**Kick-off: palletizing robot arm for cartons**

Our dealers equip packing halls where people still stack cartons by hand. They need a four-axis palletizing robot on its own pedestal, with a vacuum gripper. We plan 400 a year.

**Work**
- Payload is 180 kg at the tool flange, gripper included, at 3.15 m from the waist axis.
- It lifts rows of closed cartons up to 90 kg, 460 to 620 mm wide and up to 0.9 m long. Some rows are incomplete. Cartons arrive slightly out of line and must be squared before lifting.
- Pallets of 1,200 × 1,000 mm stand on the floor, centred 2.2 m from the waist axis, and are stacked to 2.0 m.
- The waist turns at least 160° each way and the tool 250° each way.
- Speed is at least 110°/s on the three arm axes and 250°/s at the tool. The arm returns to a point within 0.5 mm.
- It runs two shifts a day for ten years, in cardboard dust, at 5 to 40 °C.

**Interfaces**
- The tool flange follows ISO 9409-1, with M12 holes on a 160 mm circle, because dealers also fit their own grippers.
- Our separate controller cabinet supplies the motors at 400 V. Average draw is 3 kW. Air comes at 6 bar.
- The foot may take 1.05 m square of floor. Arm, pedestal and gripper together stay under 2,500 kg, for the dealers' lift trucks.

**Safety and service**
- ISO 10218-1 applies. The arm must hold its load when power fails, and a trapped person must be freed by hand.
- A dealer's fitter must be able to change a motor or the cables on site and find zero again.

**Cost**
- The aim is €32,000 to build, without the cabinet. Processes and suppliers are open.

# The design

**Reach and stack height**

Two limits set the skeleton: 3.15 m of reach, and a 2.0 m stack whose farthest row puts the tool axis about 2.6 m from the waist. I put the shoulder 300 mm in front of the waist axis and the tool axis 260 mm beyond the wrist pivot. The arms are 1,280 and 1,350 mm long. I never let them open past 160°, where they span 2,590 mm, so the reach is 300 + 2,590 + 260 = 3,150 mm.

Over that row, with the upper arm 20° above level, the suction face gets to about 1.54 m above the base. That is short of the stack, so the pedestal is 800 mm high and brings the face to 2.34 m.

**Keeping weight off the elbow**

A motor and reducer at the elbow would be the simple layout. The reducer alone weighs 66 kg, which adds 66 × 9.81 × 1.28 = 0.83 kN m to the shoulder. I put both drives at the shoulder instead, facing each other across the frame's cheeks. The left one turns the lower arm. The right one turns a 480 mm crank, and a rod parallel to the lower arm tilts the upper arm.

That rod is why the arms stay within 70° of square. There its lever has shrunk to 480 × sin 20° = 164 mm, and 4.1 kN m becomes 25 kN.

The flange must stay level. A fifth servo could do it, but it needs another reducer, brake and cable. Two thin links and an elbow plate do it from the frame. Wrist and payload tip with about 260 × 9.81 × 0.26 = 660 N m. The wrist's link pin sits at right angles to the middle of the link's swing, so its lever is still 147 mm at the worse end. The link then carries 4.5 kN. A 36 × 5.5 mm tube, 1,350 mm between its pins, buckles at about 72 kN.

**Torque, and a spring to help**

With 80 kg for the wrist and 130 kg for the upper arm, axis 3 holds (180 + 80) × 9.81 × 1.35 + 130 × 9.81 × 0.5 = 4.1 kN m. For axis 2 the same masses at the elbow and the lower arm's 160 kg give 5.8 kN m near level. I want one motor size for all three arm axes, because that serves the cost aim. It gives 35 N m continuously at stall and 88 N m at peak. Through 183:1 at 80 % that is at least 5.1 and 12.8 kN m, against the reducer's 5.39 and 13.5. With smaller losses up to 16.1 comes through, so the drives must limit the peak current, at the waist too. Axis 2 needs help.

A counterweight half a metre behind the shoulder would weigh about 950 kg and break the mass limit. A spring balancer between the elbow and a pin 300 mm above the shoulder pulls 7.5 kN upright and about 16 kN at full lean, which is 4.7 kN m. With rod and links counted over the whole range, I estimate that 3.4 kN m at most is left for axis 2.

The waist needs a hollow centre for cables, so its motor stands beside it and drives a 26:116 gear pair into a hollow 37.33:1 reducer. It gives 4.6 kN m rated and 11.7 at peak, against the reducer's 4.9 and 12.25. Payload, wrist and upper arm at full reach make about 3,100 kg m², so full speed takes at least 0.6 s. The gear pair's 0.2 mm of play is divided by the reducer and leaves 0.12 mm at the flange.

The wrist's small servo gives at least 0.53 and 1.48 kN m through 81:1. Its reducer bears 0.78 and 1.96. All reducers are bought with their main bearings inside.

**Iron where it is stiff, plate where it is flat**

Base, frame, both arms, crank, rod and wrist are sand-cast ductile iron with milled seats. Welded boxes would need no patterns, but each would need fitting, welding and straightening. At 400 a year the pattern is the cheaper way. Walls are 13 mm in the lower arm and 10 mm in the upper, with 1.5° of draft on most faces.

The balancer pulls on the lower arm's left ear from 305 mm off the middle. A free ear would bend outward and loosen the elbow bearings, so an 80 mm barrel ties both ears together. The elbow plate and the motor housings are cast aluminium. Pedestal and lids are cut from flat plate and sheet, and the hood is bent sheet. Left sharp, the free edges of the pedestal plates and the hood would cut a fitter's hands, so they are broken by 0.5 mm before painting, which adds some handwork. Pivot shafts and pins are turned 42CrMo4.

A fixed waist stop takes up its own width and can't allow a full half turn each way. I hang a stop pin that tilts 20° to either side, so the waist gets its ±180°. Half a degree later the pin meets a polyurethane buffer. In a fast overrun the soft pin should fold and spare the castings, which is to be tried.

**Holding cartons that don't cover the pad**

Separate suction cups suit one carton pattern. I use a foam pad with 108 cells, 376 mm wide and 1,043 mm long. At 0.6 bar the full pad holds 108 × 1,240 mm² × 0.06 = 8.0 kN, against 0.9 kN for the heaviest row. The waist's swing adds up to 90 × 2.27² × 3.15 = 1.5 kN sideways, so the foam's friction is to be measured. Each cell breathes through a 0.8 mm hole, so with half of them open an ejector should still keep 0.4 bar. Two zones have an ejector and a vacuum switch each. If the suction valves shut without current, an incomplete row would soon lose its vacuum through the open cells, so they stay open then. With the cabinet switched off the ejectors would blow on, so the air is then shut off by hand. Two air-driven hooks nudge the cartons into line at standstill, then swing up and carry nothing.

**Cables through four moving joints**

The trunk lies as a one-turn spiral on an acetal tray between pedestal and base, rises through a 90 mm tube in the waist, and runs inside both arms. Hoses to the gripper hang in loops long enough for ±300°, which saves a rotary union.

The main harness is one tree and is exchanged whole. Its plugs pass through the tapped gland holes of the motor covers, so the covers go on after it. Each motor has a spring-applied brake. Each brake has a release button on the frame, and a fifth button must be held with it.

**Building and servicing it**

The waist reducer gets its gear and bearing on the bench, goes into the frame from below, and then the base is bolted on. Lower arm and crank go between the cheeks as a pair, followed by the shoulder reducers and motors from outside. Upper arm, rod, wrist, links and balancer come next, then boards, harness, covers and gripper. Two jack screws take up the spring load when the balancer is changed. A 10 mm gauge pin finds zero on axes 1 to 3, and two notches on axis 4.

**Check against the brief**

- Payload and reach: reach met, 3,150 mm. The drives hold 180 kg there, but bearings and castings are to be tested under load. The gripper takes up to 78 kg of that and leaves at least 102 kg for cartons.
- Carton rows: length and width met, with a pad 1,043 mm long for 900 and 376 mm wide for at least 460. The hook pads span only 420 mm and can miss the end cartons of long rows, so they and their blades must be lengthened. Squaring and grip on incomplete rows are to be tested.
- Stack: met, 2.34 m over the farthest row for 2.0 m. With the suction face down at 0.35 m above the floor, the lower arm leans 66° there, within its 85°.
- Turning: met, ±180° and ±300° for 160° and 250°.
- Speed: met, 130°/s on the arm axes (4,000 × 6 / 183 at the shoulder) and 300°/s at the tool, for 110 and 250.
- Return within 0.5 mm: to be tested.
- Ten years, dust and temperature: to be tested, once the lives of reducers and bearings are worked out from the cycle.
- Flange: met, eleven M12 holes on a 160 mm circle.
- Supply: 400 V and 6 bar met. The 3 kW average is to be tested.
- Foot: met, 920 mm square of the 1,050 allowed. The connector housing overhangs it by about 0.3 m at the back.
- Mass: met by estimate, about 2.05 t of 2.5 t.
- Holding and release: each shoulder brake holds 70 × 183 = 12.8 kN m, so the arm stays up. The ejectors draw on while air comes. Once the air fails too, the cartons hang on trapped vacuum, and how long that lasts is to be tested. Under an incomplete row the open cells soon bleed it away, so there holding is missed. Before the design is released an air reservoir must keep the ejectors drawing, and its volume and place must be worked out from their air use and the time for which a row has to hang. Once it is empty the row falls, so how long it lasts is to be tested too. The release buttons need 24 V, which a dead cabinet can't give. Each robot therefore comes with a 24 V battery of 7 Ah in a case, which hangs charged beside the cabinet. Its plug goes into the power socket in place of the cabinet's. All four brakes together draw 3 × 24 + 14 = 86 W, or 3.6 A, so it can hold them open for over an hour. An opened shoulder brake can let the loaded arm sink, so the arm must be slung before anyone presses its button. Whether people can then push it against the reducers' friction is to be measured. Conformity with ISO 10218-1 is to be tested.
- Service on site: provided for, to be tried with a dealer.
- Cost: not costed; suppliers' quotes must settle it before release. Shared motors and shoulder reducers, sand castings and hanging hoses serve it.

Some weak spots stay open. The balancer springs are near their fatigue limit if every cycle runs from upright to full reach, so they need thicker wire in wider coils, and a wider balancer tube, unless the real cycle is milder. An axis 3 overrun just past 120° would bend the hose bracket before the buffer has done its work, so the bracket must be reshaped. The gripper can reach the pedestal, so the controller must keep it away. The model still lacks the air reservoir and the 24 V battery case.

design.py (build123d, millimetres) builds the pieces and their assembly, and ends with product, the parts list, where each made piece names the folder of its shop programs. Its other words: bodies: what moves as one, the first standing still; joins: how the copies of a body hold; joints: a tree, each at 0 in the pose drawn; stops: copies that meet at the end of a range; loops: pins that close a linkage; couples: gears, screws, belts and cables; followers: pushed along until they touch; springs: their two ends; order: each copy with the way it comes from, and how far; show: about six seconds of the product at work; stands: false if it is held, hung or bolted down; mounted: what a wall, door or bench holds; pushed: stays until it is moved on; yearly: how many are made in a year; spec: the ratings, loads, sizes and flows of such a product; drives: what moves each axis; tools: tool points with their payload; harnesses: wires and cables with their ends, holds and runs, cut to length; tolerances: datums, sizes and fits that matter, by piece. Part 1 of 6:

FILE: design.py
"""Four-axis palletizing robot, 180 kg at 3.15 m, on its pedestal, with a vacuum gripper for cartons."""

import math
from functools import cache
from types import SimpleNamespace

from build123d import *


# The arm's pieces lie in side frames: x forward or along the link, y up, z to the robot's right.
# Cast outlines run anticlockwise round circles (x, y, r); a negative radius is a hollow.

# Axes
SHOULDER_OUT, SHOULDER_UP = 300, 815
LOWER_L, UPPER_L, CRANK_L = 1280, 1350, 480
TOOL_OUT, TOOL_DOWN = 260, 250
REAR_PIN, FRONT_PIN, BALANCER_PIN = (-490, 150), (340, 280), (0, 300)
Q1, Q2, Q3, Q4 = 58, 21, 29, 32
RANGE_1, RANGE_2, RANGE_3, RANGE_4 = (-180, 180), (-42, 85), (-20, 120), (-300, 300)
FOLD = 70  # the controller keeps the arms within this angle of square
DRAFT, LEAD_IN, PRESS, SEAL_PRESS = 1.5, 1, 0.04, 0.3
CUT_EDGE = 0.5  # the free edges of the pedestal plates and the hood are broken by this, to spare the fitter's hands
COARSE = {3: 0.5, 4: 0.7, 5: 0.8, 6: 1, 8: 1.25, 10: 1.5, 12: 1.75, 16: 2, 20: 2.5, 24: 3}
CLEAR = {3: 3.4, 4: 4.5, 5: 5.5, 6: 6.6, 8: 9, 10: 11, 12: 13.5, 16: 17.5, 20: 22, 24: 26}

# Pedestal
PEDESTAL_H = 800
PEDESTAL_W, PEDESTAL_CORNER, PEDESTAL_WALL, PEDESTAL_LIP = 850, 80, 12, 8
TOP_T, TOP_HOLE = 30, 520
FOOT_W, FOOT_T, FOOT_HOLE, ANCHOR_AT, ANCHOR_INSIDE = 920, 20, 620, 420, 355
WINDOW_W, WINDOW_H, WINDOW_CORNER = 490, 520, 95
TRAY_D, TRAY_HOLE, TRAY_T, TRAY_SCREW_R, TRAY_EAR, TRAY_SLEEVE = 616, 180, 6, 325, 12, 8  # the cable's spiral loop glides on this tray
RIM_D, RIM_T, RIM_H, RIM_GATE = 610, 4, 60, 90  # the rim keeps it there, and is open by this angle toward the tunnel

# Base, x to its front
BASE_OUTLINE = [(330, 248, 30), (248, 330, 30), (-215, 385, 30), (-340, 290, 30), (-340, -290, 30), (-215, -385, 30), (248, -330, 30), (330, -248, 30)]
BASE_FOOT_H, BASE_H, BASE_TOP_T, BASE_WALL, BASE_NECK = 112, 240, 40, 18, 205
BASE_ARCH_W, BASE_ARCH_H = 380, 32
BASE_BOLT_R, BASE_BOLT_ANGLES, BASE_BOLT_SEAT, BASE_BOLT_POCKET = 400, (37.5, 52.5), 84, 42
BASE_BOLTS = [(BASE_BOLT_R * math.cos(math.radians(a + q)), BASE_BOLT_R * math.sin(math.radians(a + q))) for q in range(0, 360, 90) for a in BASE_BOLT_ANGLES]
BASE_LIFTS = [(283, 283), (283, -283), (-283, -283), (-283, 283)]  # bosses with an M16 thread for lifting eyes
BASE_DOWELS = BASE_LIFTS[::2]
TUNNEL_END, TUNNEL_W, TUNNEL_LOW, TUNNEL_TOP, TUNNEL_WALL = -740, 320, 8, 158, 18  # connector housing
TUNNEL_MID = (TUNNEL_LOW + TUNNEL_TOP) / 2
PANEL_SCREWS = [(y, z) for y in (-125, 0, 125) for z in (-65, 65)]
BASE_CLIP, BELL_MOUTH = (-450, 30), 16

# Waist stop: the pin hangs from the frame and tilts against a rib, so that the waist reaches 180 degrees each way; half a degree later it presses on a buffer on the base's lug.
# The buffer takes a slow overrun. In a fast one the soft pin folds at 60 kN, which lug and rib bear, and takes 4.5 of the 9.3 kJ while the brakes take the rest; it is then renewed.
WAIST_BUFFER, WAIST_BUFFER_Z = (50, 20, 10, 14), 215
WAIST_LUG_END, WAIST_LUG_TOP, STOP_BEYOND = -320, 234, 0.5
STOP_AT, STOP_T, STOP_PLAY, STOP_PIVOT, STOP_BORE, STOP_SEAT = (276, 0, 392), 20, 3, (20, 80), 20.25, 20
STOP_SWING, STOP_HEAD, STOP_KNEE, STOP_HALF, STOP_L, STOP_TIP = 20, 22, 68, 30, 212, 13
STOP_GAP, STOP_RIB, STOP_RIB_LOW = 35, 56, 335
STOP_SHIM = (20.1, 28, 1.4)  # chosen to suit the cast gap
STOP_OUTLINE = [(0, 0, STOP_HEAD), (0, -STOP_KNEE, STOP_HALF), (0, -STOP_L, STOP_TIP), (0, -STOP_KNEE, STOP_HALF)]
STOP_TAPERS = [math.degrees(math.asin((STOP_HALF - r) / length)) for r, length in ((STOP_HEAD, STOP_KNEE), (STOP_TIP, STOP_L - STOP_KNEE))]

# Zero marks: at 0 degrees a gauge pin drops through the frame into the base, lower arm or crank; axis 4 has two notches
GAUGE_D, GAUGE_DEPTH, GAUGE_1, GAUGE_2, GAUGE_3, NOTCH = 10, 8, (-315, -190), (62, 250), (-290, -60), (4, 10)

# Waist gearbox: heights above the base's underside
PILOT_D, PILOT_H = 160, 5  # centres each large reducer's carrier
WAIST = SimpleNamespace(carrier=390, bore=138, body=446, flange=520, low=252, flange_low=318, seat=350, top=398, carrier_r=155, carrier_n=12, case_r=242, case_n=16, ratio=37.33)
GEAR_MODULE, GEAR_TEETH, PINION_TEETH, GEAR_BACKLASH = 2.5, 116, 26, 0.1
GEAR_Z, GEAR_W, GEAR_BORE, GEAR_BOLT_R, GEAR_BOLT_N, PINION_W = 412, 26, 120, 73, 6, 28
TUBE_D, TUBE_BORE, TUBE_FLANGE, TUBE_FLANGE_T, TUBE_PILOT, TUBE_BOLT_R, TUBE_TOP = 100, 90, 134, 6, 15, 59, 498
GEAR_BEARING, WAIST_FILLER, WAIST_DRAIN, CARRIER_RING = (120, 150, 16), (10, -135), (72, 0, BASE_H - BASE_TOP_T - 3), 224
GEAR_SPACER = (GEAR_BORE + 0.2, 128, 18)  # the gear bearing's inner ring is pressed onto the input's k5 journal down to this ring
GEAR_FLOAT = 1.5  # its outer ring slides into the frame and floats, since the reducer locates the input
WAIST_MOTOR_ANGLE, GEAR_CENTRES = 110, GEAR_MODULE * (GEAR_TEETH + PINION_TEETH) / 2
WAIST_MOTOR_AT = (GEAR_CENTRES * math.cos(math.radians(WAIST_MOTOR_ANGLE)), GEAR_CENTRES * math.sin(math.radians(WAIST_MOTOR_ANGLE)))

# Frame: x forward, y left, z up from the base's underside
SKIRT_R, SKIRT_LOW, SKIRT_WALL, SKIRT_RIBS = 338, 315, 16, 36
DECK_OUTLINE = [(505, 232, 42), (0, 0, 356), (-311, 265, 45), (-311, -265, 45), (0, 0, 356), (505, -232, 42)]
DECK_LOW, DECK_TOP, FLOOR_TOP, PAD_TOP, CHAMBER_R, CHAMBER_TOP = 410, 440, 486, 492, 229, 456
FLOOR_OUTLINE = [(510, 200, 30), (0, 0, 268), (510, -200, 30)]
CHEEK_IN, CHEEK_SKIN, CHEEK_FACE, CHEEK_R, CHEEK_EDGE = 170, 271, 275, 250, 16
RIGHT_CHEEK = [(0, 0, CHEEK_R), (*REAR_PIN, 52), (-470, -40, -130), (-320, -372, 22), (220, -372, 22)]
LEFT_CHEEK = [(0, 0, CHEEK_R), (175, 330, -110), (*BALANCER_PIN, 52), (-175, 330, -110), (0, 0, CHEEK_R), (-220, -372, 22), (220, -372, 22)]
POCKET_FRONT = [(205, -302, 16), (214, -138, 12), (0, 0, -234)]
RIGHT_POCKETS = [([*POCKET_FRONT, (-145, 204, 12), (*REAR_PIN, 30), (-470, -40, -152), (-304, -302, 16)], 242)]  # outline, floor
LEFT_POCKETS = [([*POCKET_FRONT, (-214, -138, 12), (-205, -302, 16)], 249), ([(*BALANCER_PIN, 32), (0, 262, 34)], 222)]
TUCK_OUTLINE, TUCK_HALF, UNDER_FRONT = [(0, 0, 90), (0, -70, 90)], 162, 496  # a hollow in the front edge clears the wrist when the arm is tucked in, and the pockets end behind it
UNDER_POCKETS, UNDER_TOP = [(90, UNDER_FRONT, 48, 245), (-20, UNDER_FRONT, -245, -48), (-312, -192, -42, 262)], 462  # cored from below
LINK_FACE = 295
CHEEK_HOLE, BOX_HOLE, GROMMET_D = (-90, -268), (-188.8, 10, 545), 44  # the cables' ways through the cheeks and into the board pocket
OIL_ANGLE, OIL_Z, OIL_SEAT, OIL_DEPTH = 17, 241, 234, 38
BOX_AT, BOX_L, BOX_W, BOX_WALL, BOX_TOP = (-268, 110), 156, 340, 12, 578  # board pocket, behind the crank's sweep
BOX_SCREWS = [(x, y) for x in (-71, 71) for y in (-145, 0, 145)]
DAMPERS = [(482, 112, 587.5), (482, -112, 587.5), (128, 110, 579), (-112, -98, 525)]  # seats of the buffers: axis 2 forward and back, axis 3 upward
POST_CORE, POST_ROOF = 54, 42  # their posts are cored from below
POST_CORES = [(min(x, UNDER_FRONT - POST_CORE / 2 - 2), y, z - POST_ROOF) for x, y, z in DAMPERS]
BUFFER, FOLD_BUFFER = (100, 60, 16, 22), (60, 40, 10, 14)  # diameter, height, stud, its length; each is touched half a degree past the range
CRANK_BUFFER, CRANK_BUFFER_AT, CRANK_BUFFER_ANGLE = (80, 40, 12, 18), (132, 54), -45  # axis 3 downward: the crank's horn meets it at that radius and z, and stops within 6 degrees
STOP_POST, STOP_POST_T, STOP_POST_HEAD = [(38, -103, 5), (-52, -340, 5), (92, -340, 5), (85, -150, 5)], 36, 26  # the web and round head that carry it
LIFT_ANGLE, LIFT_Z, LIFT_SEAT, DECK_LIFT = 40, 220, 245, (-300, -125)  # M20 threads for three lifting eyes, in the cheeks' rims and the deck
BRIDGE_SPAN, BRIDGE_ANGLE, BRIDGE_SEAT, BRIDGE_R, BRIDGE_SLOT = 176, -25, 500, 48, 35  # the cable is laid into the slot from the side

# Shoulder gearboxes: z outward from the output face
HUB_FACE = 160
SHOULDER = SimpleNamespace(carrier=270, body=320, flange=390, low=12, seat=72, top=98, carrier_top=96, head_seat=79, carrier_r=100, carrier_n=12, case_r=175, case_n=16, ratio=183)
COVER_D, COVER_SPIGOT, COVER_SPIGOT_L, COVER_T, COVER_PAD, COVER_PAD_D, COVER_BOLT_R, COVER_BOLT_N, COVER_RING, COVER_DRAIN = 464, 396, 4, 14, 22, 276, 220, 12, 404, (0, -166)

# Lower arm: x along it, y to its back
LOWER_OUTLINE = [(0, 0, 185), (560, 2335, 2500), (LOWER_L, 0, 80), (455, 528, -500)]
LOWER_HALVES = [(-220, 160), (600, 130), (1400, 119)]
LOWER_EDGE, LOWER_WALL, LEG_GAP, EAR_GAP, EAR_FACE, FORK_ROOT = 28, 13, 108, 58, 116, 1090
EAR_TIE_D, EAR_TIE_BLEND, EAR_THREAD_DEPTH = 80, 12, 62  # a barrel ties the ears, so that the balancer can't spread them and loosen the elbow bearings
HATCH_AT, HATCH_L, HATCH_W = 1000, 170, 150
CRANK_BEARING, CRANK_SEAT, CRANK_FLOAT = (240, 300, 28), 28.5, 1.5  # its outer ring floats, since each reducer locates its own link
FOLD_SEATS = [(451, 62, 72), (829, 59, 54), (829, 59, -54)]  # buffers that the crank and the upper arm's tail meet when the arms fold
LEG_CLIP = (20, -30)

# Crank and parallel rod
CRANK_OUTLINE = [(0, 0, 132), (-287, 192, -205), (-CRANK_L, 0, 60), (-200, 250, 400)]
CRANK_Z, CRANK_CUP, CRANK_FORK = (42, 104), 72, 103
CRANK_HORN, CRANK_HORN_Z = [(154, 14, 14), (144, 56, 14), (0, 128, 14), (60, 14, 14)], (38, 90)  # its face lies on y = 0; at full reach the parallel rod passes beside it
CRANK_RELIEF, CRANK_RELIEF_Z = [(0, 0, -88), (-144, 42, 20), (-190, 20, 10), (0, 0, 158), (152, -8, 10), (99, -8, 10)], (14, 110)  # the hub passes the buffer here, also in an overrun upward
FORK_GAP, FORK_OUT, FORK_SEAT, ROD_PIN_HEAD = 30, 68, 27, 45
ROD_EYE_D, ROD_EYE_HALF = 108, 23
ROD_ROWS = [(42, 28, 18), (140, 33, 24), (340, 40, 31), (640, 43, 34)]  # x, half depth, half width; the other half mirrors it

# Upper arm
UPPER_OUTLINE = [(UPPER_L, 0, 70), (-180, -4700, 5000), (-60, -97, 400), (-CRANK_L, 0, 64), (0, -110, -205), (150, -3940, -4000)]
UPPER_HALVES = [(-560, 70), (0, 86), (600, 72), (1440, 62)]
UPPER_EDGE, UPPER_WALL = 26, 10
SADDLE_OUTLINE = [(0, 0, 84), (215, 120, 36), (60, 215, 36), (-190, 150, 36)]
SADDLE_IN, SADDLE_FACE = 124, 182
UPPER_WINDOWS, UPPER_WINDOW_W = [((10, 228), (170, 212)), ((458, 170), (615, 144))], 62
BARREL_D, BARREL_HALF = 152, 85
ARM_CLIPS, ARM_CLIP_BOSS = [(270, 190, -84), (700, 130, -73), (975, 75, -68)], 30  # bosses in the left wall
ARM_PADS, ARM_PAD_PITCH = [ARM_CLIPS[1], (1180, 25, -68)], 60  # each with two M8 threads for the user's equipment
NOSE_WAYS, NOSE_HALF, NOSE_R = [(1290, 1450, -40, 130), (1210, 1340, 14, 74)], 24, 50  # the cable leaves over the wrist pivot

# Elbow plate
PLATE_OUTLINE = [(0, 0, 88), (*FRONT_PIN, 50), (-350, 210, 75), (*REAR_PIN, 50), (-450, -515, -590)]
PLATE_POCKET = [(-5, 125, 25), (190, 250, 20), (-340, 212, 40), (-350, 150, 25)]
PLATE_WINDOW = ((-265, 215), (-150, 222))
PLATE_Z, PLATE_MID, PLATE_HUB, PLATE_WEB, HORN_FACE = (198, 240), 219, (186, 272), 14, 195

# Wrist housing
WRIST_OUTLINE = [(0, 0, 74), (150, -150, 38), (270, -140, 44), (270, -70, 36)]
WRIST_HALVES = [(-90, 134), (60, 132), (180, 122), (330, 100)]
WRIST_GAP, WRIST_FACE = 90, 138
POT_R, POT_LOW, POT_TOP, POT_FLOOR, POT_IN, POT_CHAMBER = 126, -195, -24, -118, 106, -140
HORN_ROWS, HORN_T = [(-160, 140, 300, 82), (-50, 120, 332, 122), (70, 200, 358, 168), (200, 272, 378, 217), (FRONT_PIN[1], 300, 380, 225)], 42  # y, back, front, middle z
BRACKET_FACE, BRACKET_SCREWS = 425, [(-60, -18), (-60, 18)]
WRIST_PLUGS, WRIST_PLUG_SEAT, WRIST_PLUG_DEPTH = [(-143, -35), (-143, 35)], 112, 32
WRIST = SimpleNamespace(carrier=156, body=184, flange=222, face=-226, flange_low=-212, top=-150, carrier_r=61, carrier_n=8, case_r=102, case_n=12, pilot=70, ratio=81)

# Pivots
PIN_THREAD, PIN_PILOT, PIN_PILOT_L, PIN_DEPTH = 24, 32, 8, 39
SOCKET, ELBOW_SOCKET = (17, 17.25, 14), (24, 24.25, 18)  # flats, drill and depth for the hexagon keys: of the pins, and of the right elbow shaft, which is tightened like the left
PIN_COLLAR, PIN_SEAT_Z, PIN_END = 46, 16, 53
EYE_BEARING = (35, 72, 28)
EYE_MID = PIN_SEAT_Z + EYE_BEARING[2] / 2
THRUST_FACE, THRUST_GAP = 21, 0.2  # a machined face of each eye runs beside a thrust washer, so rod, links and balancer roll by 0.3 degrees at most
THRUST_WASHER, THRUST_RING = (62, 90, 2), (PIN_COLLAR + 0.1, 86, EYE_MID - THRUST_FACE - THRUST_GAP)
ELBOW_BEARING, PIVOT_BEARING = (60, 110, 23.75, 22, 19), (50, 90, 21.75, 20, 17)  # 30212 and 30210: bore, outside, width, cone, cup
PIVOT_SEAL, COLLAR_SEAL = (70, 90, 10), (80, 100, 7)
ELBOW_PILOT, ELBOW_PILOT_L, ELBOW_THREAD, ELBOW_CUP, CAGE_ROOM = 60, 18, 36, 138, 4
ELBOW_HEXAGON = (41, 25)  # 1750 N m here clamp the left shaft's collar with 255 kN: it stays shut to 4070 N m, and balancer and arm ask 3600
SPACER_Z, SPACER_L, PLATE_CUP, WRIST_CONE, CUP_SHOULDER = 174, 24, 228, 70, 80
WRIST_SHAFT_BOLT_R = 46

# Servo motors: z outward from the flange's face
BIG = SimpleNamespace(flats=178, corners=200, flange=190, flange_t=20, bolt=12, bolt_r=114, spigot=100, spigot_l=20, body_l=150, shield_t=16, length=280,
                      stator=150, gap=104, stack=(28, 128), winding=15, seal=(30, 47, 7), front=(30, 62, 16), front_z=-8, rear=(25, 52, 15), rotor_bore=40,
                      end_d=24, end=(-76, -22), key=(8, 7, 32), end_screw=8, brake=120, brake_l=56, brake_r=52, tie=6, tie_r=90, room=160, lead_r=67, post=24, gland=32, gland_x=25, cable=11.4, input_d=38, wave=(43.5, 51.6, 2.4))
SMALL = SimpleNamespace(flats=132, corners=148, flange=138, flange_t=12, bolt=8, bolt_r=84, spigot=80, spigot_l=14, body_l=94, shield_t=14, length=196,
                        stator=115, gap=80, stack=(24, 74), winding=12, seal=(20, 35, 7), front=(20, 47, 14), front_z=-5, rear=(17, 35, 10), rotor_bore=28,
                        end_d=16, end=(-56, -16), key=(5, 5, 22), end_screw=5, brake=84, brake_l=38, brake_r=36, tie=5, tie_r=66, room=116, lead_r=49, post=24, gland=25, gland_x=19, cable=7.6, input_d=26, wave=(29, 34.6, 1.7))

RESOLVER_D, RESOLVER_L, RESOLVER_BORE, RESOLVER_BOLT_R, GLAND_FROM_END, SHIELD_SPIGOT, TIE_GRIP = 52, 22, 12, 30, 36, 5, 30
BRAKE_PILOT_L, RESOLVER_PILOT, RESOLVER_TAB = 3, (44, 2), (3, 1.5)  # the shield centres the brake, the brake the resolver; a tab clocks its rotor
STATOR_SHRINK, STATOR_GROOVE, THERMISTOR_ANGLE = 0.1, 2, 18  # the stator is shrunk in, and a set screw stands in its groove
SIGNAL_GLAND, SIGNAL_GLAND_X, GLAND_WALL = 20, -16, 22  # power and signals enter apart, and their plugs pass the tapped holes
SIGNAL_LEADS = {"resolver": (3.5, 5), "brake": (-3.5, 4.6)}  # place in the gland's insert and diameter of each cable
RESOLVER_SOCKET, SPIGOT_RING_Z, RING_CORD, FACE_GROOVE = (SIGNAL_GLAND_X + SIGNAL_LEADS["resolver"][0], -28, 16), -8, 3, (4, 2.3)
SHIELD_PLAY, SHIELD_GRIP, SHIELD_CORD, SHIELD_GROOVE, EARTH_ANGLES, EARTH_STACK = 0.2, 8, 2, (2.5, 1.5), (-125, -15), 2

# Levelling links and balancer: the balancer's z runs down from its upper pin
EYE_D, EYE_Z, EYE_NECK_D, EYE_NECK, EYE_THREAD, EYE_THREAD_L = 96, (-22, 32), 40, 64, 27, 32
EYE_SPIGOT, DRAWBAR_NECK = (24.8, 20), 194
BALANCER_LUG = [(53, -64, 10), (53, 64, 10)]  # the upper eye spreads into the head
LINK_D, LINK_WALL = 36, 5.5
BALANCER_D, BALANCER_WALL, BALANCER_TUBE, BALANCER_HEAD, BALANCER_FLOOR, BALANCER_END = 190, 5, (84, 768), 100, 750, 772
END_SCREW_Z, END_SCREW_N, END_SCREW = 757, 12, (6, 16, 13.44)  # the end is fitted and taken off under a press; thread, length and head of its screws
BAR_D, SEAT_Z, SEAT_T, SEAT_L, SEAT_BOSS, BREATHER = 50, 104, 14, 46, 70, (40, 0)
BAR_BUSH, BAR_WIPER = (BAR_D + 0.1, 55 + PRESS, 20), (BAR_D, 60, 7)
JACK_R = 40  # two jack screws take up the springs' preload when the balancer is hung
LINER_T, LINER_GAP, LINER_PLAY = 3, 2, 3  # a greased acetal liner, open by this angle and shut in by head and end with room to grow when warm, guides the seat and the outer spring
GUIDE_D, GUIDE_L, GUIDE_FLANGE = 101, 270, (124, 4)  # a sleeve on the drawbar guides the inner spring, which stands on its flange
OUTER_PILOT, INNER_PILOT = (136, 5), (102, 14)
# Hot-coiled, ground, shot-peened and preset: 27 N/mm, 7.5 kN upright and 16 kN at full reach, where the wire sees 800 MPa, half its strength, and the coils are 50 from solid.
SPRINGS = {"outer": (17, 171, 14, 915), "inner": (13, 129, 18, 885)}


def balancer_stroke(lean):
    """How far the drawbar is out when the lower arm leans so many degrees."""
    return math.dist(BALANCER_PIN, (LOWER_L * math.sin(math.radians(lean)), LOWER_L * math.cos(math.radians(lean)))) - LOWER_L + BALANCER_PIN[1]


DRAWN = balancer_stroke(Q2)
SPRING_L = BALANCER_FLOOR - SEAT_Z - SEAT_T - DRAWN
BAR_L = LOWER_L - BALANCER_PIN[1] - DRAWBAR_NECK - SEAT_Z - SEAT_L

# Electrics
BOARD_T, STANDOFF_H, BOARD_INSET = 1.6, 10, 5
MEASURING_BOARD, MEASURING_AT, BRAKE_BOARD, BRAKE_AT = (110, 120), (BOX_AT[0], 22), (110, 90), (BOX_AT[0], 140)
BATTERY_CLIP, BATTERY_L = (BOX_AT[0], 212), 100
PANEL_W, PANEL_H, PANEL_T = 280, 146, 6
POWER_AT, POWER_CUT, POWER_SCREWS = (-62, 0), (82, 36), (103, 32)
SIGNAL_SOCKETS, AIR_INLET, EARTH_AT = [(40, 24), (40, -24)], (98, 0), (8, 42)
CLIP_STAND, BRIDGE_T, FLOOR_CLIP, WRIST_CLIP, CLIP_POST = 20, 3, (250, -10), (-118, 30), 80
CRANK_CLIP, CRANK_CLIP_ANGLE = (195, -90), -55  # holds the right motor's cable to the floor, under the crank's sweep
LID_T, LID_GAP, LID_SPACER, GASKET_T, HATCH_T, TRUNK_GLAND = 2, 4, 8, 6, 3, 50
BUTTONS, BUTTON_D, BUTTON_CAP, BUTTON_DEPTH, BUTTON_TAB = [(-40, y) for y in (20, 50, 80, 110, -30)], 16, 12, 26, 7  # on the lid: brakes 1 to 4, and one that must be held with them


def board_holes(size):
    return [(i * (size[0] / 2 - BOARD_INSET), j * (size[1] / 2 - BOARD_INSET)) for i in (-1, 1) for j in (-1, 1)]


BOARD_POSTS = [(at[0] + x, at[1] + y, PAD_TOP) for size, at in ((MEASURING_BOARD, MEASURING_AT), (BRAKE_BOARD, BRAKE_AT)) for x, y in board_holes(size)]

# Tool flange after ISO 9409-1-160-11-M12, and the hose bracket above it
DISC_D, DISC_BOLT_R, DISC_RECESS, DISC_RECESS_H, DISC_DOWEL = 200, 80, 100, 8, 12
BRACKET_T, BRACKET_W, BRACKET_LOW, BRACKET_TOP, BRACKET_BACK, BRACKET_BEND = 8, 64, -82, 222, 325, 12
BRACKET_GUSSET = (64, 4)
MANIFOLD, MANIFOLD_X, MANIFOLD_PITCH = (80, 60, 70), 370, 50

# Gripper: z up from the tool flange, y along it
TOOL_SPACER_H, TOOL_SPACER_FLANGE, TOOL_SPACER_WAIST, TOOL_SPACER_BORE, GUSSET = 105, 16, 116, 80, (18, 40, 8)  # gusset: top, foot, thickness
TOOL_WASHER = (13, 30, 6)  # the M12 bolts are tightened to 100 N m, 50 kN, which is 90 MPa under these hardened washers
HOOD_DOWEL_L, HOOD_DOWEL_DEPTH = 24, 8  # two dowels in the adapter plate pass the hood, whose seats are left bare, and enter the spacer
HOOD_T, HOOD_TOP, HOOD_FOOT, HOOD_BEND, HOOD_HOLE, HOOD_END_T = 4, 96, 186, 6, 110, 3
HOOD_WINDOWS, HOOD_WINDOW, HOOD_SCREWS = (-320, -107, 107, 320), (160, 120), (-460, -213, 0, 213, 460)
RIB_Y, RIB_RIM, FOOT_BAR = HOOD_SCREWS[3], 32, (32, 10, 1000)  # two ribs keep the hood square, and bars clamp its feet from the bend outward
FEEDS, FEED_THREAD = (-66, -26, 14, 54), 20  # the cable and three hoses enter through the hood's side
ADAPTER, ADAPTER_SCREWS = (176, 360, 12), (140, 320)  # spreads the flange bolts' load under the hood
RAIL_W, RAIL_H, RAIL_X, RAIL_TOP, RAIL_L, RAIL_CAP_T = 40, 80, 208, -290, 1040, 4
SLOT = [(4, 0), (4, 4.3), (10, 4.3), (10, 6.5), (4.5, 12), (-4.5, 12), (-10, 6.5), (-10, 4.3), (-4, 4.3), (-4, 0)]  # slot 8: across, deep
RAIL_LOW, CROSS_Y = RAIL_TOP - RAIL_H, (RAIL_L - RAIL_W) / 2
POST_X, POST_D, POST_WAIST = 128, 40, 20
PAD_W, PAD_L, PAD_Z, PAD_T, PAD_SEAT = 364, 1050, -473, 15, 9
FOAM_W, FOAM_T, FOAM_TILES, FOAM_SEAM, TILE_ROWS = 376, 20, 6, 1, 3
CELL, CELL_PITCH = 36, 58  # 108 cells hold 8000 N at 0.6 bar
THROTTLE_D, THROTTLE_T = 0.8, 4  # an uncovered cell leaks 5 l/min; with half of them open an ejector still keeps 0.4 bar
CHANNELS, CHANNEL_W, CHANNEL_H = (-160, -96, -32, 32, 96, 160), 12, 8
CHANNEL_Y = (CELL_PITCH / 2, CELL_PITCH * (FOAM_TILES * TILE_ROWS - 1) / 2)
EJECTOR_Y, EJECTOR, EJECTOR_PITCH, EJECTOR_PORT, EJECTOR_RING = 365, (150, 56, 52), 130, 16, 24
BLOW_OFF_X = 30  # air let in at this port, past the non-return valve, breaks the vacuum and frees the cartons
SENSOR, PORT_THREAD, SENSOR_PORTS = (16, 45), 10, [(CHANNELS[2], -87), (CHANNELS[3], 87)]  # a vacuum switch on each zone, far from its ejector
VALVES, VALVES_Y, VALVES_PITCH = (60, 150, 90), -320, 120
OUTRIGGER_Y, OUTRIGGER_T, OUTRIGGER_LOW = -250, 20, -440
HOOK_PIVOT, HOOK_T, HOOK_PIN = (360, -392), 10, 12
HOOK_SWING = 190  # at standstill the hooks swing down and nudge cartons 460 to 620 wide into line; suction alone carries them, with the hooks up
HOOK_OUTLINE = [(*HOOK_PIVOT, 22), (416, -335, 16), (423, -215, 18), (428, -82, 16), (264, -315, 18)]
HOOK_WINDOW = [(376, -330, 8), (388, -205, 8), (315, -310, 8)]
BLADE_AT, BLADE_LEAN, BLADE_H, BLADE_T, BLADE_WINDOW = (436, -228), 4, 220, 6, (360, 100)
HOOK_PAD, HOOK_PAD_AT = (420, 70, 8), 72
ACTUATOR_D, ACTUATOR_L, ACTUATOR_SPIGOT, ACTUATOR_FOOT, ACTUATOR_SCREWS = 100, 80, 25, 8, [(-62, 0), (-86, 0)]
STOP_LEVER, ABSORBER_R, ABSORBER_Z = (46, 12, 14), 38, ACTUATOR_L + 13  # a lever on the actuator's rear shaft ends each swing on a shock absorber
ABSORBER, ABSORBER_ROD, ABSORBER_STROKE, ABSORBER_HOLDER, VANE_SPARE = (16, 70), 6, 12, (10, 26), 4  # the vane stays so many degrees off its own stops
HOOK_Y = OUTRIGGER_Y + OUTRIGGER_T + 1
BLADE_L = -2 * (HOOK_Y + HOOK_T)


# ---------------------------------------------------------------- ways of modelling

UP = (Align.CENTER, Align.CENTER, Align.MIN)
DOWN = (Align.CENTER, Align.CENTER, Align.MAX)
FLIP = Rot(180, 0, 0)
SIDE = Rot(90, 0, 0)
SIDES = (Location(), FLIP)  # z to the right, z to the left
SHOULDER_IN_FRAME = Pos(SHOULDER_OUT, 0, SHOULDER_UP) * SIDE
CHEEKS = (SHOULDER_IN_FRAME, SHOULDER_IN_FRAME * Rot(0, 180, 0))
POT = Pos(TOOL_OUT, 0, 0) * Rot(-90, 0, 0)  # the tool axis in the wrist, z up
BOX_PORT = Pos(*BOX_HOLE) * Rot(0, 90 - DRAFT, 0)
STOP = Pos(*STOP_AT) * Plane.YZ.location
RIB_FACE = STOP * Rot(0, 0, STOP_SWING + STOP_TAPERS[0]) * Pos(STOP_HEAD + 0.1, 0)  # x points into the rib
CRANK_BUFFER_SEAT = SHOULDER_IN_FRAME * Rot(0, 0, CRANK_BUFFER_ANGLE) * Pos(CRANK_BUFFER_AT[0], -CRANK_BUFFER[1], CRANK_BUFFER_AT[1]) * Rot(-90, 0, 0)
HORN_TURN = Rot(0, 0, CRANK_BUFFER_ANGLE + RANGE_3[1] + STOP_BEYOND)
TUCKED_WRIST = SHOULDER_IN_FRAME * Rot(0, 0, 90 + FOLD - RANGE_3[1]) * Pos(LOWER_L, 0) * Rot(0, 0, -90 - FOLD) * Pos(UPPER_L, 0) * Rot(0, 0, RANGE_3[1])
LUG_SLOPE = STOP_SWING + STOP_TAPERS[1]  # the buffers lie flat on the tilted pin
LUG_OUT = (((STOP_AT[2] - WAIST_BUFFER_Z) * math.sin(math.radians(LUG_SLOPE)) - STOP_KNEE * math.sin(math.radians(STOP_TAPERS[1])) - STOP_HALF) / math.cos(math.radians(LUG_SLOPE))
           - STOP_AT[0] * math.radians(STOP_BEYOND))
WAIST_BUFFER_SEATS = [Pos(-STOP_AT[0] - (STOP_T + STOP_PLAY) / 2, side * LUG_OUT, WAIST_BUFFER_Z) * Rot(side * (LUG_SLOPE - 90), 0, 0) * Pos(0, 0, -WAIST_BUFFER[1]) for side in (1, -1)]
PANEL = Plane.YZ.offset(TUNNEL_END).location * Pos(0, TUNNEL_MID) * Rot(0, 180, 0)


def bolt_circle(radius, count, start=0):
    return [Rot(0, 0, start + 360 * k / count) * Pos(radius, 0) for k in range(count)]


BRIDGE_POSTS = [Pos(0, 0, BRIDGE_SEAT) * at for at in bolt_circle(BRIDGE_SPAN / 2, 2, BRIDGE_ANGLE)]


def outline(circles, inset=0, z=0):
    """The face inside a belt laid round the circles."""
    rims = [(Vector(x, y, z), r - inset) for x, y, r in circles]
    if len(rims) == 1:
        return Face(Wire.make_circle(rims[0][1], Plane(rims[0][0])))
    normals = [math.atan2((q - p).Y, (q - p).X) - math.acos((r - s) / (q - p).length) for (p, r), (q, s) in zip(rims, rims[1:] + rims[:1])]
    on = lambda rim, a: rim[0] + Vector(math.cos(a), math.sin(a)) * rim[1]
    edges = []
    for k, rim in enumerate(rims):
        a, b = normals[k - 1], normals[k]
        sweep = (b - a) % math.tau if rim[1] > 0 else -((a - b) % math.tau)
        edges += [Edge.make_three_point_arc(on(rim, a), on(rim, a + sweep / 2), on(rim, b)), Edge.make_line(on(rim, b), on(rims[(k + 1) % len(rims)], b))]
    return Face(Wire(edges))


def drafted(circles, z0, z1, parting=None, edge=0, inset=0, draft=DRAFT, blend=fillet):
    """The outline from z0 to z1, widest at the parting (z0 if left out), with its far edges rounded or chamfered."""
    parting = z0 if parting is None else parting
    levels = sorted({z0, z1, parting})
    with BuildPart() as body:
        loft([outline(circles, inset + abs(z - parting) * math.tan(math.radians(draft)), z) for z in levels], ruled=True)
        if edge:
            blend([e for z in {z0, z1} - {parting} for e in body.edges().filter_by_position(Axis.Z, z - 0.01, z + 0.01)], edge)
    return body.part


def crowned(circles, halves, edge, wall=0, along=Plane.XZ):
    """A limb with that side outline, whose half width flows through the rows (place, half); with wall, the room inside it."""
    crown = [(x, half - wall) for x, half in halves]
    with BuildPart() as limb:
        add(drafted(circles, 0, max(h for _, h in crown) + 10, inset=wall))
        with BuildSketch(along):
            with BuildLine():
                ThreePointArc(*crown) if len(crown) == 3 else Spline(*crown)
                Polyline(crown[-1], (crown[-1][0], -1), (crown[0][0], -1), crown[0])
            make_face()
        extrude(amount=600, both=True, mode=Mode.INTERSECT)
        fillet([e for e in limb.edges() if min(v.Z for v in e.vertices()) > 1], edge - wall)
        mirror(about=Plane.XY)
    return limb.part


def oblong(x0, x1, y0, y1, r):
    return [(x1 - r, y1 - r, r), (x0 + r, y1 - r, r), (x0 + r, y0 + r, r), (x1 - r, y0 + r, r)]


def face_edges(plate):
    """The edges round both faces of a flat piece."""
    levels = plate.edges().group_by(Axis.Z)
    return [*levels[0], *levels[-1]]


def ears(out, r, middle):
    return [(out, 0, r), (0, 0, middle), (-out, 0, r), (0, 0, middle)]


def turned(*steps, lead=0.5):
    """A solid of steps (diameter, from, to) along z, with every outer corner chamfered."""
    points = [(0, steps[0][1])]
    for k, (d, z0, z1) in enumerate(steps):
        before, after = steps[k - 1][0] if k else 0, steps[k + 1][0] if k + 1 < len(steps) else 0
        points += [(d / 2 - lead, z0), (d / 2, z0 + lead)] if lead and d - before > 2 * lead else [(d / 2, z0)]
        points += [(d / 2, z1 - lead), (d / 2 - lead, z1)] if lead and d - after > 2 * lead else [(d / 2, z1)]
    return spun(*points, (0, steps[-1][2]))


def spun(*points):
    """The polygon of (radius, z) revolved about z."""
    return Solid.revolve(Face(Wire.make_polygon([(r, 0, z) for r, z in points])), 360, Axis.Z)


def ring(inside, outside, z0, z1):
    return spun((inside / 2, z0), (outside / 2, z0), (outside / 2, z1), (inside / 2, z1))


def spigot_groove(d, z):
    """Cuts the groove in which a 3 mm O-ring is squeezed by a fifth."""
    add(ring(d - 4.8, d + 1, z - 2, z + 2), mode=Mode.SUBTRACT)


def face_groove(inside, z, size=FACE_GROOVE):
    """Cuts an O-ring's groove up from z."""
    add(ring(inside, inside + 2 * size[0], z, z + size[1]), mode=Mode.SUBTRACT)


def bore(*steps, lead=LEAD_IN, above=0):
    """Cuts a stepped bore of (diameter, depth) down from each location, with a lead-in at its mouth."""
    r = steps[0][0] / 2
    points, top = [(0, above), *([(r + lead, above)] if above else []), *([(r + lead, 0)] if lead else [])], lead
    for d, depth in steps:
        points, top = points + [(d / 2, -top), (d / 2, -depth)], depth
    add(spun(*points, (0, -top)), mode=Mode.SUBTRACT)


def tapped(d, depth, pitch=None, drilled=0):
    """Cuts a blind thread down from each location, with the tap drill's run-on below it."""
    pitch = pitch or COARSE[d]
    core, floor = round(d - pitch, 1) / 2, drilled or depth + 2 * pitch
    add(spun((0, 0), (d / 2, 0), (d / 2, -depth), (core, -depth), (core, -floor), (0, -floor - core * math.tan(math.radians(20)))), mode=Mode.SUBTRACT)


def pin_socket():
    """Cuts the pilot and fine thread that hold a link pin."""
    bore((PIN_PILOT, PIN_PILOT_L + 1))
    tapped(PIN_THREAD, PIN_DEPTH + 4, 2)


def gauge_hole(depth=GAUGE_DEPTH, d=GAUGE_D, point=140):
    """Cuts a reamed hole for the gauge pin or a dowel down from each location, through any cast skin above it."""
    r = d / 2
    add(spun((0, 3), (r, 3), (r, -depth), (0, -depth - r * math.tan(math.radians(90 - point / 2)))), mode=Mode.SUBTRACT)


def rod_fork(reach=78):
    """The gap in which the parallel rod's eye swings."""
    with BuildPart() as gap:
        add(drafted(oblong(-CRANK_L - 110, -CRANK_L + reach, -190, 260, 20), -FORK_GAP, FORK_GAP, 0, 6))
        add(drafted([(-CRANK_L, 0, 22)], FORK_GAP + 1, FORK_SEAT - 2, draft=5), mode=Mode.SUBTRACT)
    return gap.part


def rod_pin_bore():
    """Cuts the seats and thread of a rod pin, from the left."""
    with Locations(Pos(-CRANK_L, 0, -FORK_OUT) * FLIP):
        bore((ROD_PIN_HEAD, FORK_OUT + FORK_SEAT), (EYE_BEARING[0], FORK_OUT + FORK_SEAT + 12), (PIN_THREAD, 180), lead=0, above=12)


# ---------------------------------------------------------------- castings

def waist_lug():
    seat = WAIST_BUFFER_SEATS[0].position
    flank = [(seat.Y + (seat.Z - z) * math.tan(math.radians(LUG_SLOPE)), z) for z in (TUNNEL_TOP - 1, WAIST_LUG_TOP)]
    with BuildPart() as lug:
        for half, z in flank:
            end = WAIST_LUG_END - (WAIST_LUG_TOP - z) * math.tan(math.radians(2 * DRAFT))
            with BuildSketch(Plane.XY.offset(z)):
                add(outline(oblong(end, 15 - BASE_NECK, -half, half, 6)))
        loft()
        fillet(lug.edges().group_by(Axis.Z)[-1], 3)
    return lug.part


@cache
def base_skin():
    with BuildPart() as skin:
        add([drafted(BASE_OUTLINE, TUNNEL_LOW, BASE_FOOT_H, edge=12), drafted(BASE_OUTLINE, TUNNEL_LOW, 0)])
        with BuildSketch(Plane.XZ):
            with BuildLine():
                Polyline((BASE_NECK + 3, 205), (BASE_NECK, BASE_H), (0, BASE_H), (0, BASE_FOOT_H - 5), (305, BASE_FOOT_H - 5), (300, BASE_FOOT_H + 1))
                RadiusArc((300, BASE_FOOT_H + 1), (BASE_NECK + 3, 205), 110)
            make_face()
        revolve(axis=Axis.Z)
        add(drafted(oblong(TUNNEL_END - 40, -120, -TUNNEL_W / 2, TUNNEL_W / 2, 26), TUNNEL_LOW, TUNNEL_TOP, edge=16))
        add(waist_lug())
    return skin.part


@cache
def base_room():
    """The hollow under the neck, the arches between the feet and the cable tunnel."""
    roof, ceiling, throat = BASE_FOOT_H - BASE_WALL, BASE_H - BASE_TOP_T - 3, TUBE_BORE / 2
    with BuildPart() as room:
        with BuildSketch(Plane.XZ) as section:
            Polygon((0, roof - 10), (273, roof - 10), (186, 165), (184, ceiling), (throat, ceiling), (throat, BASE_H + 50), (0, BASE_H + 50), align=None)
            fillet([v for v in section.vertices() if v.X > throat + 1 and v.Y > roof], 10)
            fillet(section.vertices().sort_by_distance((throat, ceiling))[0], BELL_MOUTH)
        revolve(axis=Axis.Z)
        add(drafted(BASE_OUTLINE, -20, roof, edge=6, inset=BASE_WALL))
        for at in BASE_BOLTS + BASE_LIFTS:
            add(drafted([(*at, 32 if at in BASE_BOLTS else 26)], roof + 1, -21), mode=Mode.SUBTRACT)
        for plane in (Plane.XZ, Plane.YZ.offset(500)):
            with BuildSketch(plane):
                with Locations((0, BASE_ARCH_H - 36)):
                    RectangleRounded(BASE_ARCH_W, 72, 26)
            extrude(amount=450, both=True)
        with BuildSketch(Plane.YZ.offset(-150)):
            with Locations((0, TUNNEL_MID)):
                RectangleRounded(TUNNEL_W - 2 * TUNNEL_WALL - 6, TUNNEL_TOP - TUNNEL_LOW - 2 * TUNNEL_WALL, 16)
        extrude(amount=TUNNEL_END + 60)
        split(bisect_by=Plane.YZ.offset(400), keep=Keep.BOTTOM)
    return room.part


def make_base():
    with BuildPart() as base:
        add(base_skin())
        with Locations((0, 0, BASE_H)):
            add(turned((PILOT_D - 0.04, -1, PILOT_H), lead=LEAD_IN))
        add(base_room(), mode=Mode.SUBTRACT)
        split(bisect_by=Plane.YZ.offset(TUNNEL_END))
        with Locations((0, 0, BASE_H + PILOT_H)):
            bore((TUBE_D, TUBE_PILOT + 1))
            with PolarLocations(TUBE_BOLT_R, 4, 45):
                tapped(5, 12)
        with Locations(Pos(0, 0, BASE_H - BASE_TOP_T) * FLIP), PolarLocations(WAIST.carrier_r, WAIST.carrier_n):
            Cylinder(14, 6, align=UP, mode=Mode.SUBTRACT)
            Hole(CLEAR[16] / 2, BASE_TOP_T)
        with Locations(Pos(*WAIST_DRAIN) * FLIP):
            tapped(16, 14, 1.5)
            Hole(3, 50)
        with Locations((0, 0, BASE_FOOT_H)), Locations(*BASE_BOLTS):
            CounterBoreHole(CLEAR[24] / 2, BASE_BOLT_POCKET / 2, BASE_FOOT_H - BASE_BOLT_SEAT)
        with Locations(*[Pos(*at) * FLIP for at in BASE_DOWELS]):
            Hole(16 / 2, 27)
        with Locations((0, 0, BASE_FOOT_H)):
            with Locations(*BASE_LIFTS):
                tapped(16, 30)
            with Locations(GAUGE_1):
                gauge_hole()
        with Locations(*WAIST_BUFFER_SEATS):
            tapped(WAIST_BUFFER[2], WAIST_BUFFER[3] + 2)
        with Locations(PANEL), Locations(*PANEL_SCREWS):
            tapped(6, 14)
        with Locations((*BASE_CLIP, TUNNEL_TOP)):
            Hole(CLEAR[6] / 2, TUNNEL_WALL + 1)
    return base.part


def ingate():
    # The frame is poured through this pad at the back of its deck
    return drafted(oblong(-450, -330, -35, 35, 2), DECK_LOW + 2, DECK_TOP - 2, (DECK_LOW + DECK_TOP) / 2)

@cache
def frame_skin():
    with BuildPart() as skin:
        add(drafted(DECK_OUTLINE, DECK_LOW, DECK_TOP, (DECK_LOW + DECK_TOP) / 2, 6))
        add(drafted([(0, 0, SKIRT_R)], DECK_LOW + 2, SKIRT_LOW, edge=6))
        with PolarLocations(SKIRT_R - 3, SKIRT_RIBS, 5):
            add(drafted([(0, 0, 13)], DECK_LOW + 2, SKIRT_LOW + 8, edge=5))
        add(ingate())
        split(bisect_by=Plane.YZ.offset(-357))
        add(drafted(FLOOR_OUTLINE, DECK_TOP - 2, FLOOR_TOP, edge=14))
        with Locations(SHOULDER_IN_FRAME):
            add(drafted(RIGHT_CHEEK, CHEEK_IN, CHEEK_SKIN, CHEEK_IN + 20, CHEEK_EDGE))
            add(drafted(LEFT_CHEEK, -CHEEK_IN, -CHEEK_SKIN, -CHEEK_IN - 20, CHEEK_EDGE))
            add(drafted([(*REAR_PIN, 32)], CHEEK_SKIN - 1, LINK_FACE, draft=5))
            add(drafted([(*BALANCER_PIN, 30)], 1 - CHEEK_SKIN, -CHEEK_FACE, draft=5))
        with Locations(*CHEEKS):
            add(drafted([(0, 0, COVER_D / 2 - 1)], CHEEK_SKIN - 1, CHEEK_FACE, draft=5))
        with Locations(BOX_AT):
            add(drafted(oblong(-BOX_L / 2, BOX_L / 2, -BOX_W / 2, BOX_W / 2, 20), DECK_TOP - 2, BOX_TOP, inset=-4))
        with Locations(WAIST_MOTOR_AT):
            add(drafted(oblong(-98, 98, -98, 98, 20), DECK_TOP - 2, PAD_TOP))
        add(drafted([(0, 0, BRIDGE_SPAN / 2 + 13)], FLOOR_TOP - 2, PAD_TOP))
        for x, y, z in DAMPERS:
            add(drafted([(x, y, BUFFER[0] / 2)], z, DECK_TOP - 4, draft=-DRAFT))
        with Locations(SHOULDER_IN_FRAME * Pos(0, 0, CRANK_BUFFER_AT[1])):
            add(drafted(STOP_POST, -STOP_POST_T / 2, STOP_POST_T / 2, 0, 4))
        with Locations(CRANK_BUFFER_SEAT):
            add(drafted([(0, 0, CRANK_BUFFER[0] / 2 + 1)], 0, -STOP_POST_HEAD, edge=8, blend=chamfer))
        with Locations(*BRIDGE_POSTS):
            add(drafted([(0, 0, 11)], PAD_TOP - BRIDGE_SEAT - 1, 0, draft=5))
    return skin.part


def stop_ribs():
    """The tilted stop pin lies flat on their sloping faces."""
    with BuildPart() as ribs:
        for start, low in ((STOP_AT[0] - 3, STOP_RIB_LOW), (240, WAIST.seat + 2)):
            add(drafted(oblong(start, SKIRT_R - 14, STOP_GAP, STOP_GAP + STOP_RIB, 3), UNDER_TOP + 1, low, draft=0))
        with Locations(RIB_FACE):
            Box(100, 200, 200, align=(Align.MAX, Align.CENTER, Align.CENTER), mode=Mode.SUBTRACT)
        mirror(about=Plane.XZ)
    return ribs.part


@cache
def frame_rooms():
    """The waist gear chamber, the room behind the skirt, the wrist's hollow, the board pocket, and the gearbox bores and pockets of the cheeks."""
    with BuildPart() as rooms:
        for pocket in UNDER_POCKETS:
            add(drafted(oblong(*pocket, 20), DECK_LOW - 5, UNDER_TOP, edge=10))
        add([ring(2 * (SKIRT_R - SKIRT_WALL - 6), 2 * SKIRT_R + 26, 0, PAD_TOP), ring(1, 556, 0, PAD_TOP)], mode=Mode.SUBTRACT)
        with BuildSketch(Plane.XZ) as section:
            Polygon((0, 270), (SKIRT_R - SKIRT_WALL, 270), (SKIRT_R - SKIRT_WALL - 3, DECK_LOW + 8), (266, DECK_LOW + 8), (264, WAIST.seat - 4), (WAIST.body / 2 - 4, WAIST.seat - 4),
                    (WAIST.body / 2 - 4, WAIST.seat + 16), (CHAMBER_R, WAIST.seat + 26), (CHAMBER_R, CHAMBER_TOP), (54, CHAMBER_TOP), (54, PAD_TOP + 40), (0, PAD_TOP + 40), align=None)
            chamfer([v for v in section.vertices() if v.X > 100 and v.Y > DECK_LOW], 7)
        revolve(axis=Axis.Z)
        for x, y, z in POST_CORES:
            add(drafted([(x, y, POST_CORE / 2)], CHAMBER_TOP - 15, z, edge=9, blend=chamfer))
        with Locations(TUCKED_WRIST):
            add(drafted(TUCK_OUTLINE, -TUCK_HALF, TUCK_HALF, 0, 8))
        for start, end in ((240, STOP_AT[0]), (STOP_AT[0] + STOP_T + STOP_PLAY, SKIRT_R - 8)):
            add(drafted(oblong(start, end, -22, 22, 6), DECK_LOW + 9, STOP_AT[2] - 22, draft=0), mode=Mode.SUBTRACT)
        add(stop_ribs(), mode=Mode.SUBTRACT)
        with Locations(BOX_AT):
            add(drafted(oblong(-BOX_L / 2, BOX_L / 2, -BOX_W / 2, BOX_W / 2, 24), BOX_TOP + 20, PAD_TOP, edge=5, inset=BOX_WALL + 1))
        with Locations(BOX_PORT):
            Cylinder(GROMMET_D / 2, 40)
        with Locations(*CHEEKS):
            add(drafted([(0, 0, 212)], CHEEK_IN - 4, 201, edge=6, blend=chamfer))
            add(turned((SHOULDER.body - 8, 200, HUB_FACE + SHOULDER.seat + 4), (COVER_SPIGOT - 8, HUB_FACE + SHOULDER.seat + 4, CHEEK_FACE + 20), lead=0))
        with Locations(SHOULDER_IN_FRAME):
            for side, pockets in ((1, RIGHT_POCKETS), (-1, LEFT_POCKETS)):
                for circles, floor in pockets:
                    add(drafted(circles, side * (CHEEK_IN - 4), side * floor, edge=8))
                with Locations((*CHEEK_HOLE, side * CHEEK_SKIN)):
                    Cylinder(GROMMET_D / 2, 70)
        with Locations(*OIL_PORTS):
            Cylinder(18, 30, align=UP)
        with Locations(*CHEEK_LIFTS):
            Cylinder(22, 10, align=UP)
    return rooms.part


OIL_PORTS = [SHOULDER_IN_FRAME * Rot(0, 0, OIL_ANGLE) * Pos(OIL_SEAT, 0, side * OIL_Z) * Rot(0, 90, 0) for side in (1, -1)]
CHEEK_LIFTS = [SHOULDER_IN_FRAME * Rot(0, 0, LIFT_ANGLE) * Pos(LIFT_SEAT, 0, side * LIFT_Z) * Rot(0, 90, 0) for side in (1, -1)]
FRAME_GAUGES = [(Pos(*GAUGE_1, DECK_TOP), DECK_TOP - DECK_LOW), (SHOULDER_IN_FRAME * Pos(*GAUGE_2, -CHEEK_SKIN) * FLIP, CHEEK_SKIN - CHEEK_IN),
                (SHOULDER_IN_FRAME * Pos(*GAUGE_3, CHEEK_SKIN), CHEEK_SKIN - RIGHT_POCKETS[0][1])]  # place, wall


def make_frame():
    with BuildPart() as frame:
        add(frame_skin())
        add(frame_rooms(), mode=Mode.SUBTRACT)
        with Locations(Pos(0, 0, WAIST.seat) * FLIP):
            Cylinder(272, 10, align=UP, mode=Mode.SUBTRACT)
            bore((WAIST.body, 28))
            with PolarLocations(WAIST.case_r, WAIST.case_n):
                tapped(12, 26)
        with Locations(Pos(0, 0, CHAMBER_TOP) * FLIP):
            bore((GEAR_BEARING[1] + PRESS, GEAR_BEARING[2] + GEAR_FLOAT))
        with Locations((0, 0, PAD_TOP)):
            bore((120, 13))
            with Locations(WAIST_MOTOR_AT):
                bore((BIG.spigot, PAD_TOP - CHAMBER_TOP + 6))
                with PolarLocations(BIG.bolt_r, 4, 45):
                    tapped(BIG.bolt, 22)
        with Locations(*CHEEKS):
            with Locations((0, 0, CHEEK_FACE)):
                bore((COVER_SPIGOT, CHEEK_FACE - HUB_FACE - SHOULDER.seat))
                with PolarLocations(COVER_BOLT_R, COVER_BOLT_N):
                    tapped(10, 20)
            with Locations((0, 0, HUB_FACE + SHOULDER.seat)):
                bore((SHOULDER.body, 32))
                with PolarLocations(SHOULDER.case_r, SHOULDER.case_n):
                    tapped(12, 23)
        with Locations(SHOULDER_IN_FRAME * Pos(*REAR_PIN, LINK_FACE), SHOULDER_IN_FRAME * Pos(*BALANCER_PIN, -CHEEK_FACE) * FLIP):
            pin_socket()
        with Locations(*OIL_PORTS, (*WAIST_FILLER, FLOOR_TOP)):
            tapped(16, 16, 1.5, OIL_DEPTH)
        with Locations((*BOX_AT, BOX_TOP)), Locations(*BOX_SCREWS):
            tapped(5, 12)
        with Locations(*BOARD_POSTS):
            tapped(3, 8)
        with Locations((*BATTERY_CLIP, PAD_TOP), (*FLOOR_CLIP, FLOOR_TOP), (*CRANK_CLIP, FLOOR_TOP), *BRIDGE_POSTS):
            tapped(6, 14)
        with Locations(*DAMPERS):
            tapped(BUFFER[2], BUFFER[3] + 4)
        with Locations(CRANK_BUFFER_SEAT):
            tapped(CRANK_BUFFER[2], CRANK_BUFFER[3] + 4)
        with Locations(*CHEEK_LIFTS, (*DECK_LIFT, DECK_TOP)):
            tapped(20, DECK_TOP - DECK_LOW)
        for place, wall in FRAME_GAUGES:
            with Locations(place):
                gauge_hole(wall + 1)
        with Locations(STOP * Pos(0, 0, -STOP_SEAT - 4.5)):
            Cylinder(STOP_PIVOT[0] / 2, 95, align=UP, mode=Mode.SUBTRACT)
    return frame.part


FRONT_ARC = LOWER_OUTLINE[1]
HATCH = Pos(*FRONT_ARC[:2]) * Rot(0, 0, math.degrees(math.asin((HATCH_AT - FRONT_ARC[0]) / FRONT_ARC[2]))) * Pos(0, -FRONT_ARC[2] - 2) * SIDE
HATCH_OUTLINE = [(HATCH_L / 2 - 12, HATCH_W / 2 - 12, 12), (-40, HATCH_W / 2 - 20, 20), (-HATCH_L / 2 + 10, 0, 30), (-40, 20 - HATCH_W / 2, 20), (HATCH_L / 2 - 12, 12 - HATCH_W / 2, 12)]
HATCH_SCREWS = [(x, y) for x in (-35, 70) for y in (-64, 64)]
HATCH_CLIP, HATCH_TONGUE = (102, 28), 24  # the cable's clip stands on a tongue of the cover, in the mouth of the fork
STOP_LUG = [(-22, 140, 56), (22, 140, 56), (14, 236, 22), (-26, 200, 22)]  # lies flat on the rear buffer
FOLD_PLACES = [Pos(*at) * Rot(-90, 0, 0) for at in FOLD_SEATS]
LOWER_GAUGE = Rot(0, 0, -90) * Pos(*GAUGE_2, -140) * FLIP


@cache
def lower_arm_skin():
    with BuildPart() as skin:
        add(crowned(LOWER_OUTLINE, LOWER_HALVES, LOWER_EDGE))
        add(drafted([(0, 0, 166)], 130, HUB_FACE, draft=8))
        add(drafted([(0, 0, 142)], -130, -HUB_FACE, draft=8))
        add(drafted(STOP_LUG, -LEG_GAP - 4, -148, edge=6))
        for x, y, z in FOLD_SEATS:
            r = FOLD_BUFFER[0] / 2 + 4
            add(drafted(oblong(x - r - 4, x + r + 4, 20, y + 4, 4), 0, z + math.copysign(r, z), edge=1))
        with Locations(HATCH):
            add(drafted(HATCH_OUTLINE, -12, 0, inset=-6, draft=20))
    return skin.part


@cache
def lower_arm_room():
    """The hollow, the arch between the legs, the fork round its barrel, and the cable hatch."""
    with BuildPart() as room:
        add(crowned(LOWER_OUTLINE, LOWER_HALVES, LOWER_EDGE, LOWER_WALL))
        with BuildSketch(Plane.XZ):
            Polygon((60, -70), (190, -100), (300, -150), (1040, -150), (1190, -40), (1190, 40), (1040, 150), (300, 150), (190, 100), (60, 70), align=None)
        extrude(amount=300, both=True, mode=Mode.INTERSECT)
        with BuildSketch(Plane.XZ.rotated((0, 0, -35))):
            with Locations((-30, 0)):
                RectangleRounded(440, 2 * LEG_GAP, 70)
        extrude(amount=300, both=True)
        with BuildSketch(Plane.XZ):
            with Locations((FORK_ROOT + 160, 0)):
                RectangleRounded(320, 2 * EAR_GAP, 30)
        extrude(amount=180, both=True)
        add(drafted([(LOWER_L, 0, EAR_TIE_D / 2)], -EAR_GAP, EAR_GAP, 0, draft=-DRAFT), mode=Mode.SUBTRACT)
        fillet([e for e in room.edges(Select.LAST) if abs(e.center().Z) > EAR_GAP - 1], EAR_TIE_BLEND)
        with BuildSketch(Plane(HATCH)):
            with Locations((25, 0)):
                SlotOverall(190, 96)
        extrude(amount=30, both=True)
    return room.part


def make_lower_arm():
    with BuildPart() as arm:
        add(lower_arm_skin())
        add(lower_arm_room(), mode=Mode.SUBTRACT)
        with Locations((0, 0, HUB_FACE)):
            bore((CRANK_BEARING[1] + PRESS, CRANK_SEAT + CRANK_FLOAT), (CRANK_BEARING[1] - 14, 58))
        with Locations(FLIP * Pos(0, 0, HUB_FACE)):
            add(turned((PILOT_D - 0.04, -1, PILOT_H), lead=LEAD_IN))
            with PolarLocations(SHOULDER.carrier_r, SHOULDER.carrier_n):
                tapped(16, 35)
        with Locations((*LEG_CLIP, -LEG_GAP)):
            tapped(6, 14)
        with Locations(*[Pos(LOWER_L, 0) * side * Pos(0, 0, EAR_FACE) for side in SIDES]):
            Cylinder(COLLAR_SEAL[0] / 2 + 3, 10, align=UP, mode=Mode.SUBTRACT)
            bore((ELBOW_PILOT, ELBOW_PILOT_L))
            tapped(ELBOW_THREAD, EAR_THREAD_DEPTH, 2)
        with Locations(HATCH), Locations(*HATCH_SCREWS):
            tapped(5, 9)
        with Locations(*FOLD_PLACES):
            Cylinder(FOLD_BUFFER[0] / 2 + 1, 6, align=UP, mode=Mode.SUBTRACT)
            tapped(FOLD_BUFFER[2], 30)
        with Locations(LOWER_GAUGE):
            gauge_hole()
    return arm.part


def crank_relief():
    return drafted(CRANK_RELIEF, *CRANK_RELIEF_Z, sum(CRANK_Z) / 2, 6)


@cache
def crank_skin():
    with BuildPart() as skin:
        add(drafted(CRANK_OUTLINE, *CRANK_Z, sum(CRANK_Z) / 2, 10))
        add(drafted([(0, 0, 129)], CRANK_Z[1] - 12, HUB_FACE))
        with Locations(HORN_TURN):
            add(crank_relief(), mode=Mode.SUBTRACT)
            add(drafted(CRANK_HORN, *CRANK_HORN_Z, sum(CRANK_Z) / 2, 12))
        add(drafted([(-CRANK_L, 0, 56), (-CRANK_L + 95, -52, 44)], CRANK_Z[0] + 12, -FORK_OUT, edge=10))
    return skin.part


def crank_room():
    return drafted([(0, 0, CRANK_CUP)], CRANK_RELIEF_Z[0], HUB_FACE - 30, edge=14, draft=3)


def make_crank():
    with BuildPart() as crank:
        add(crank_skin())
        add([crank_room(), rod_fork(CRANK_FORK)], mode=Mode.SUBTRACT)
        shoulder = HUB_FACE - CRANK_SEAT
        split(bisect_by=Plane.XY.offset(shoulder), keep=Keep.BOTTOM)
        add(turned((CRANK_BEARING[0] + PRESS, shoulder - 1, HUB_FACE), (PILOT_D - 0.04, HUB_FACE, HUB_FACE + PILOT_H), lead=LEAD_IN))
        with Locations((0, 0, HUB_FACE)), PolarLocations(SHOULDER.carrier_r, SHOULDER.carrier_n):
            tapped(16, 35)
        rod_pin_bore()
        with Locations((*GAUGE_3, CRANK_Z[1])):
            gauge_hole()
    return crank.part
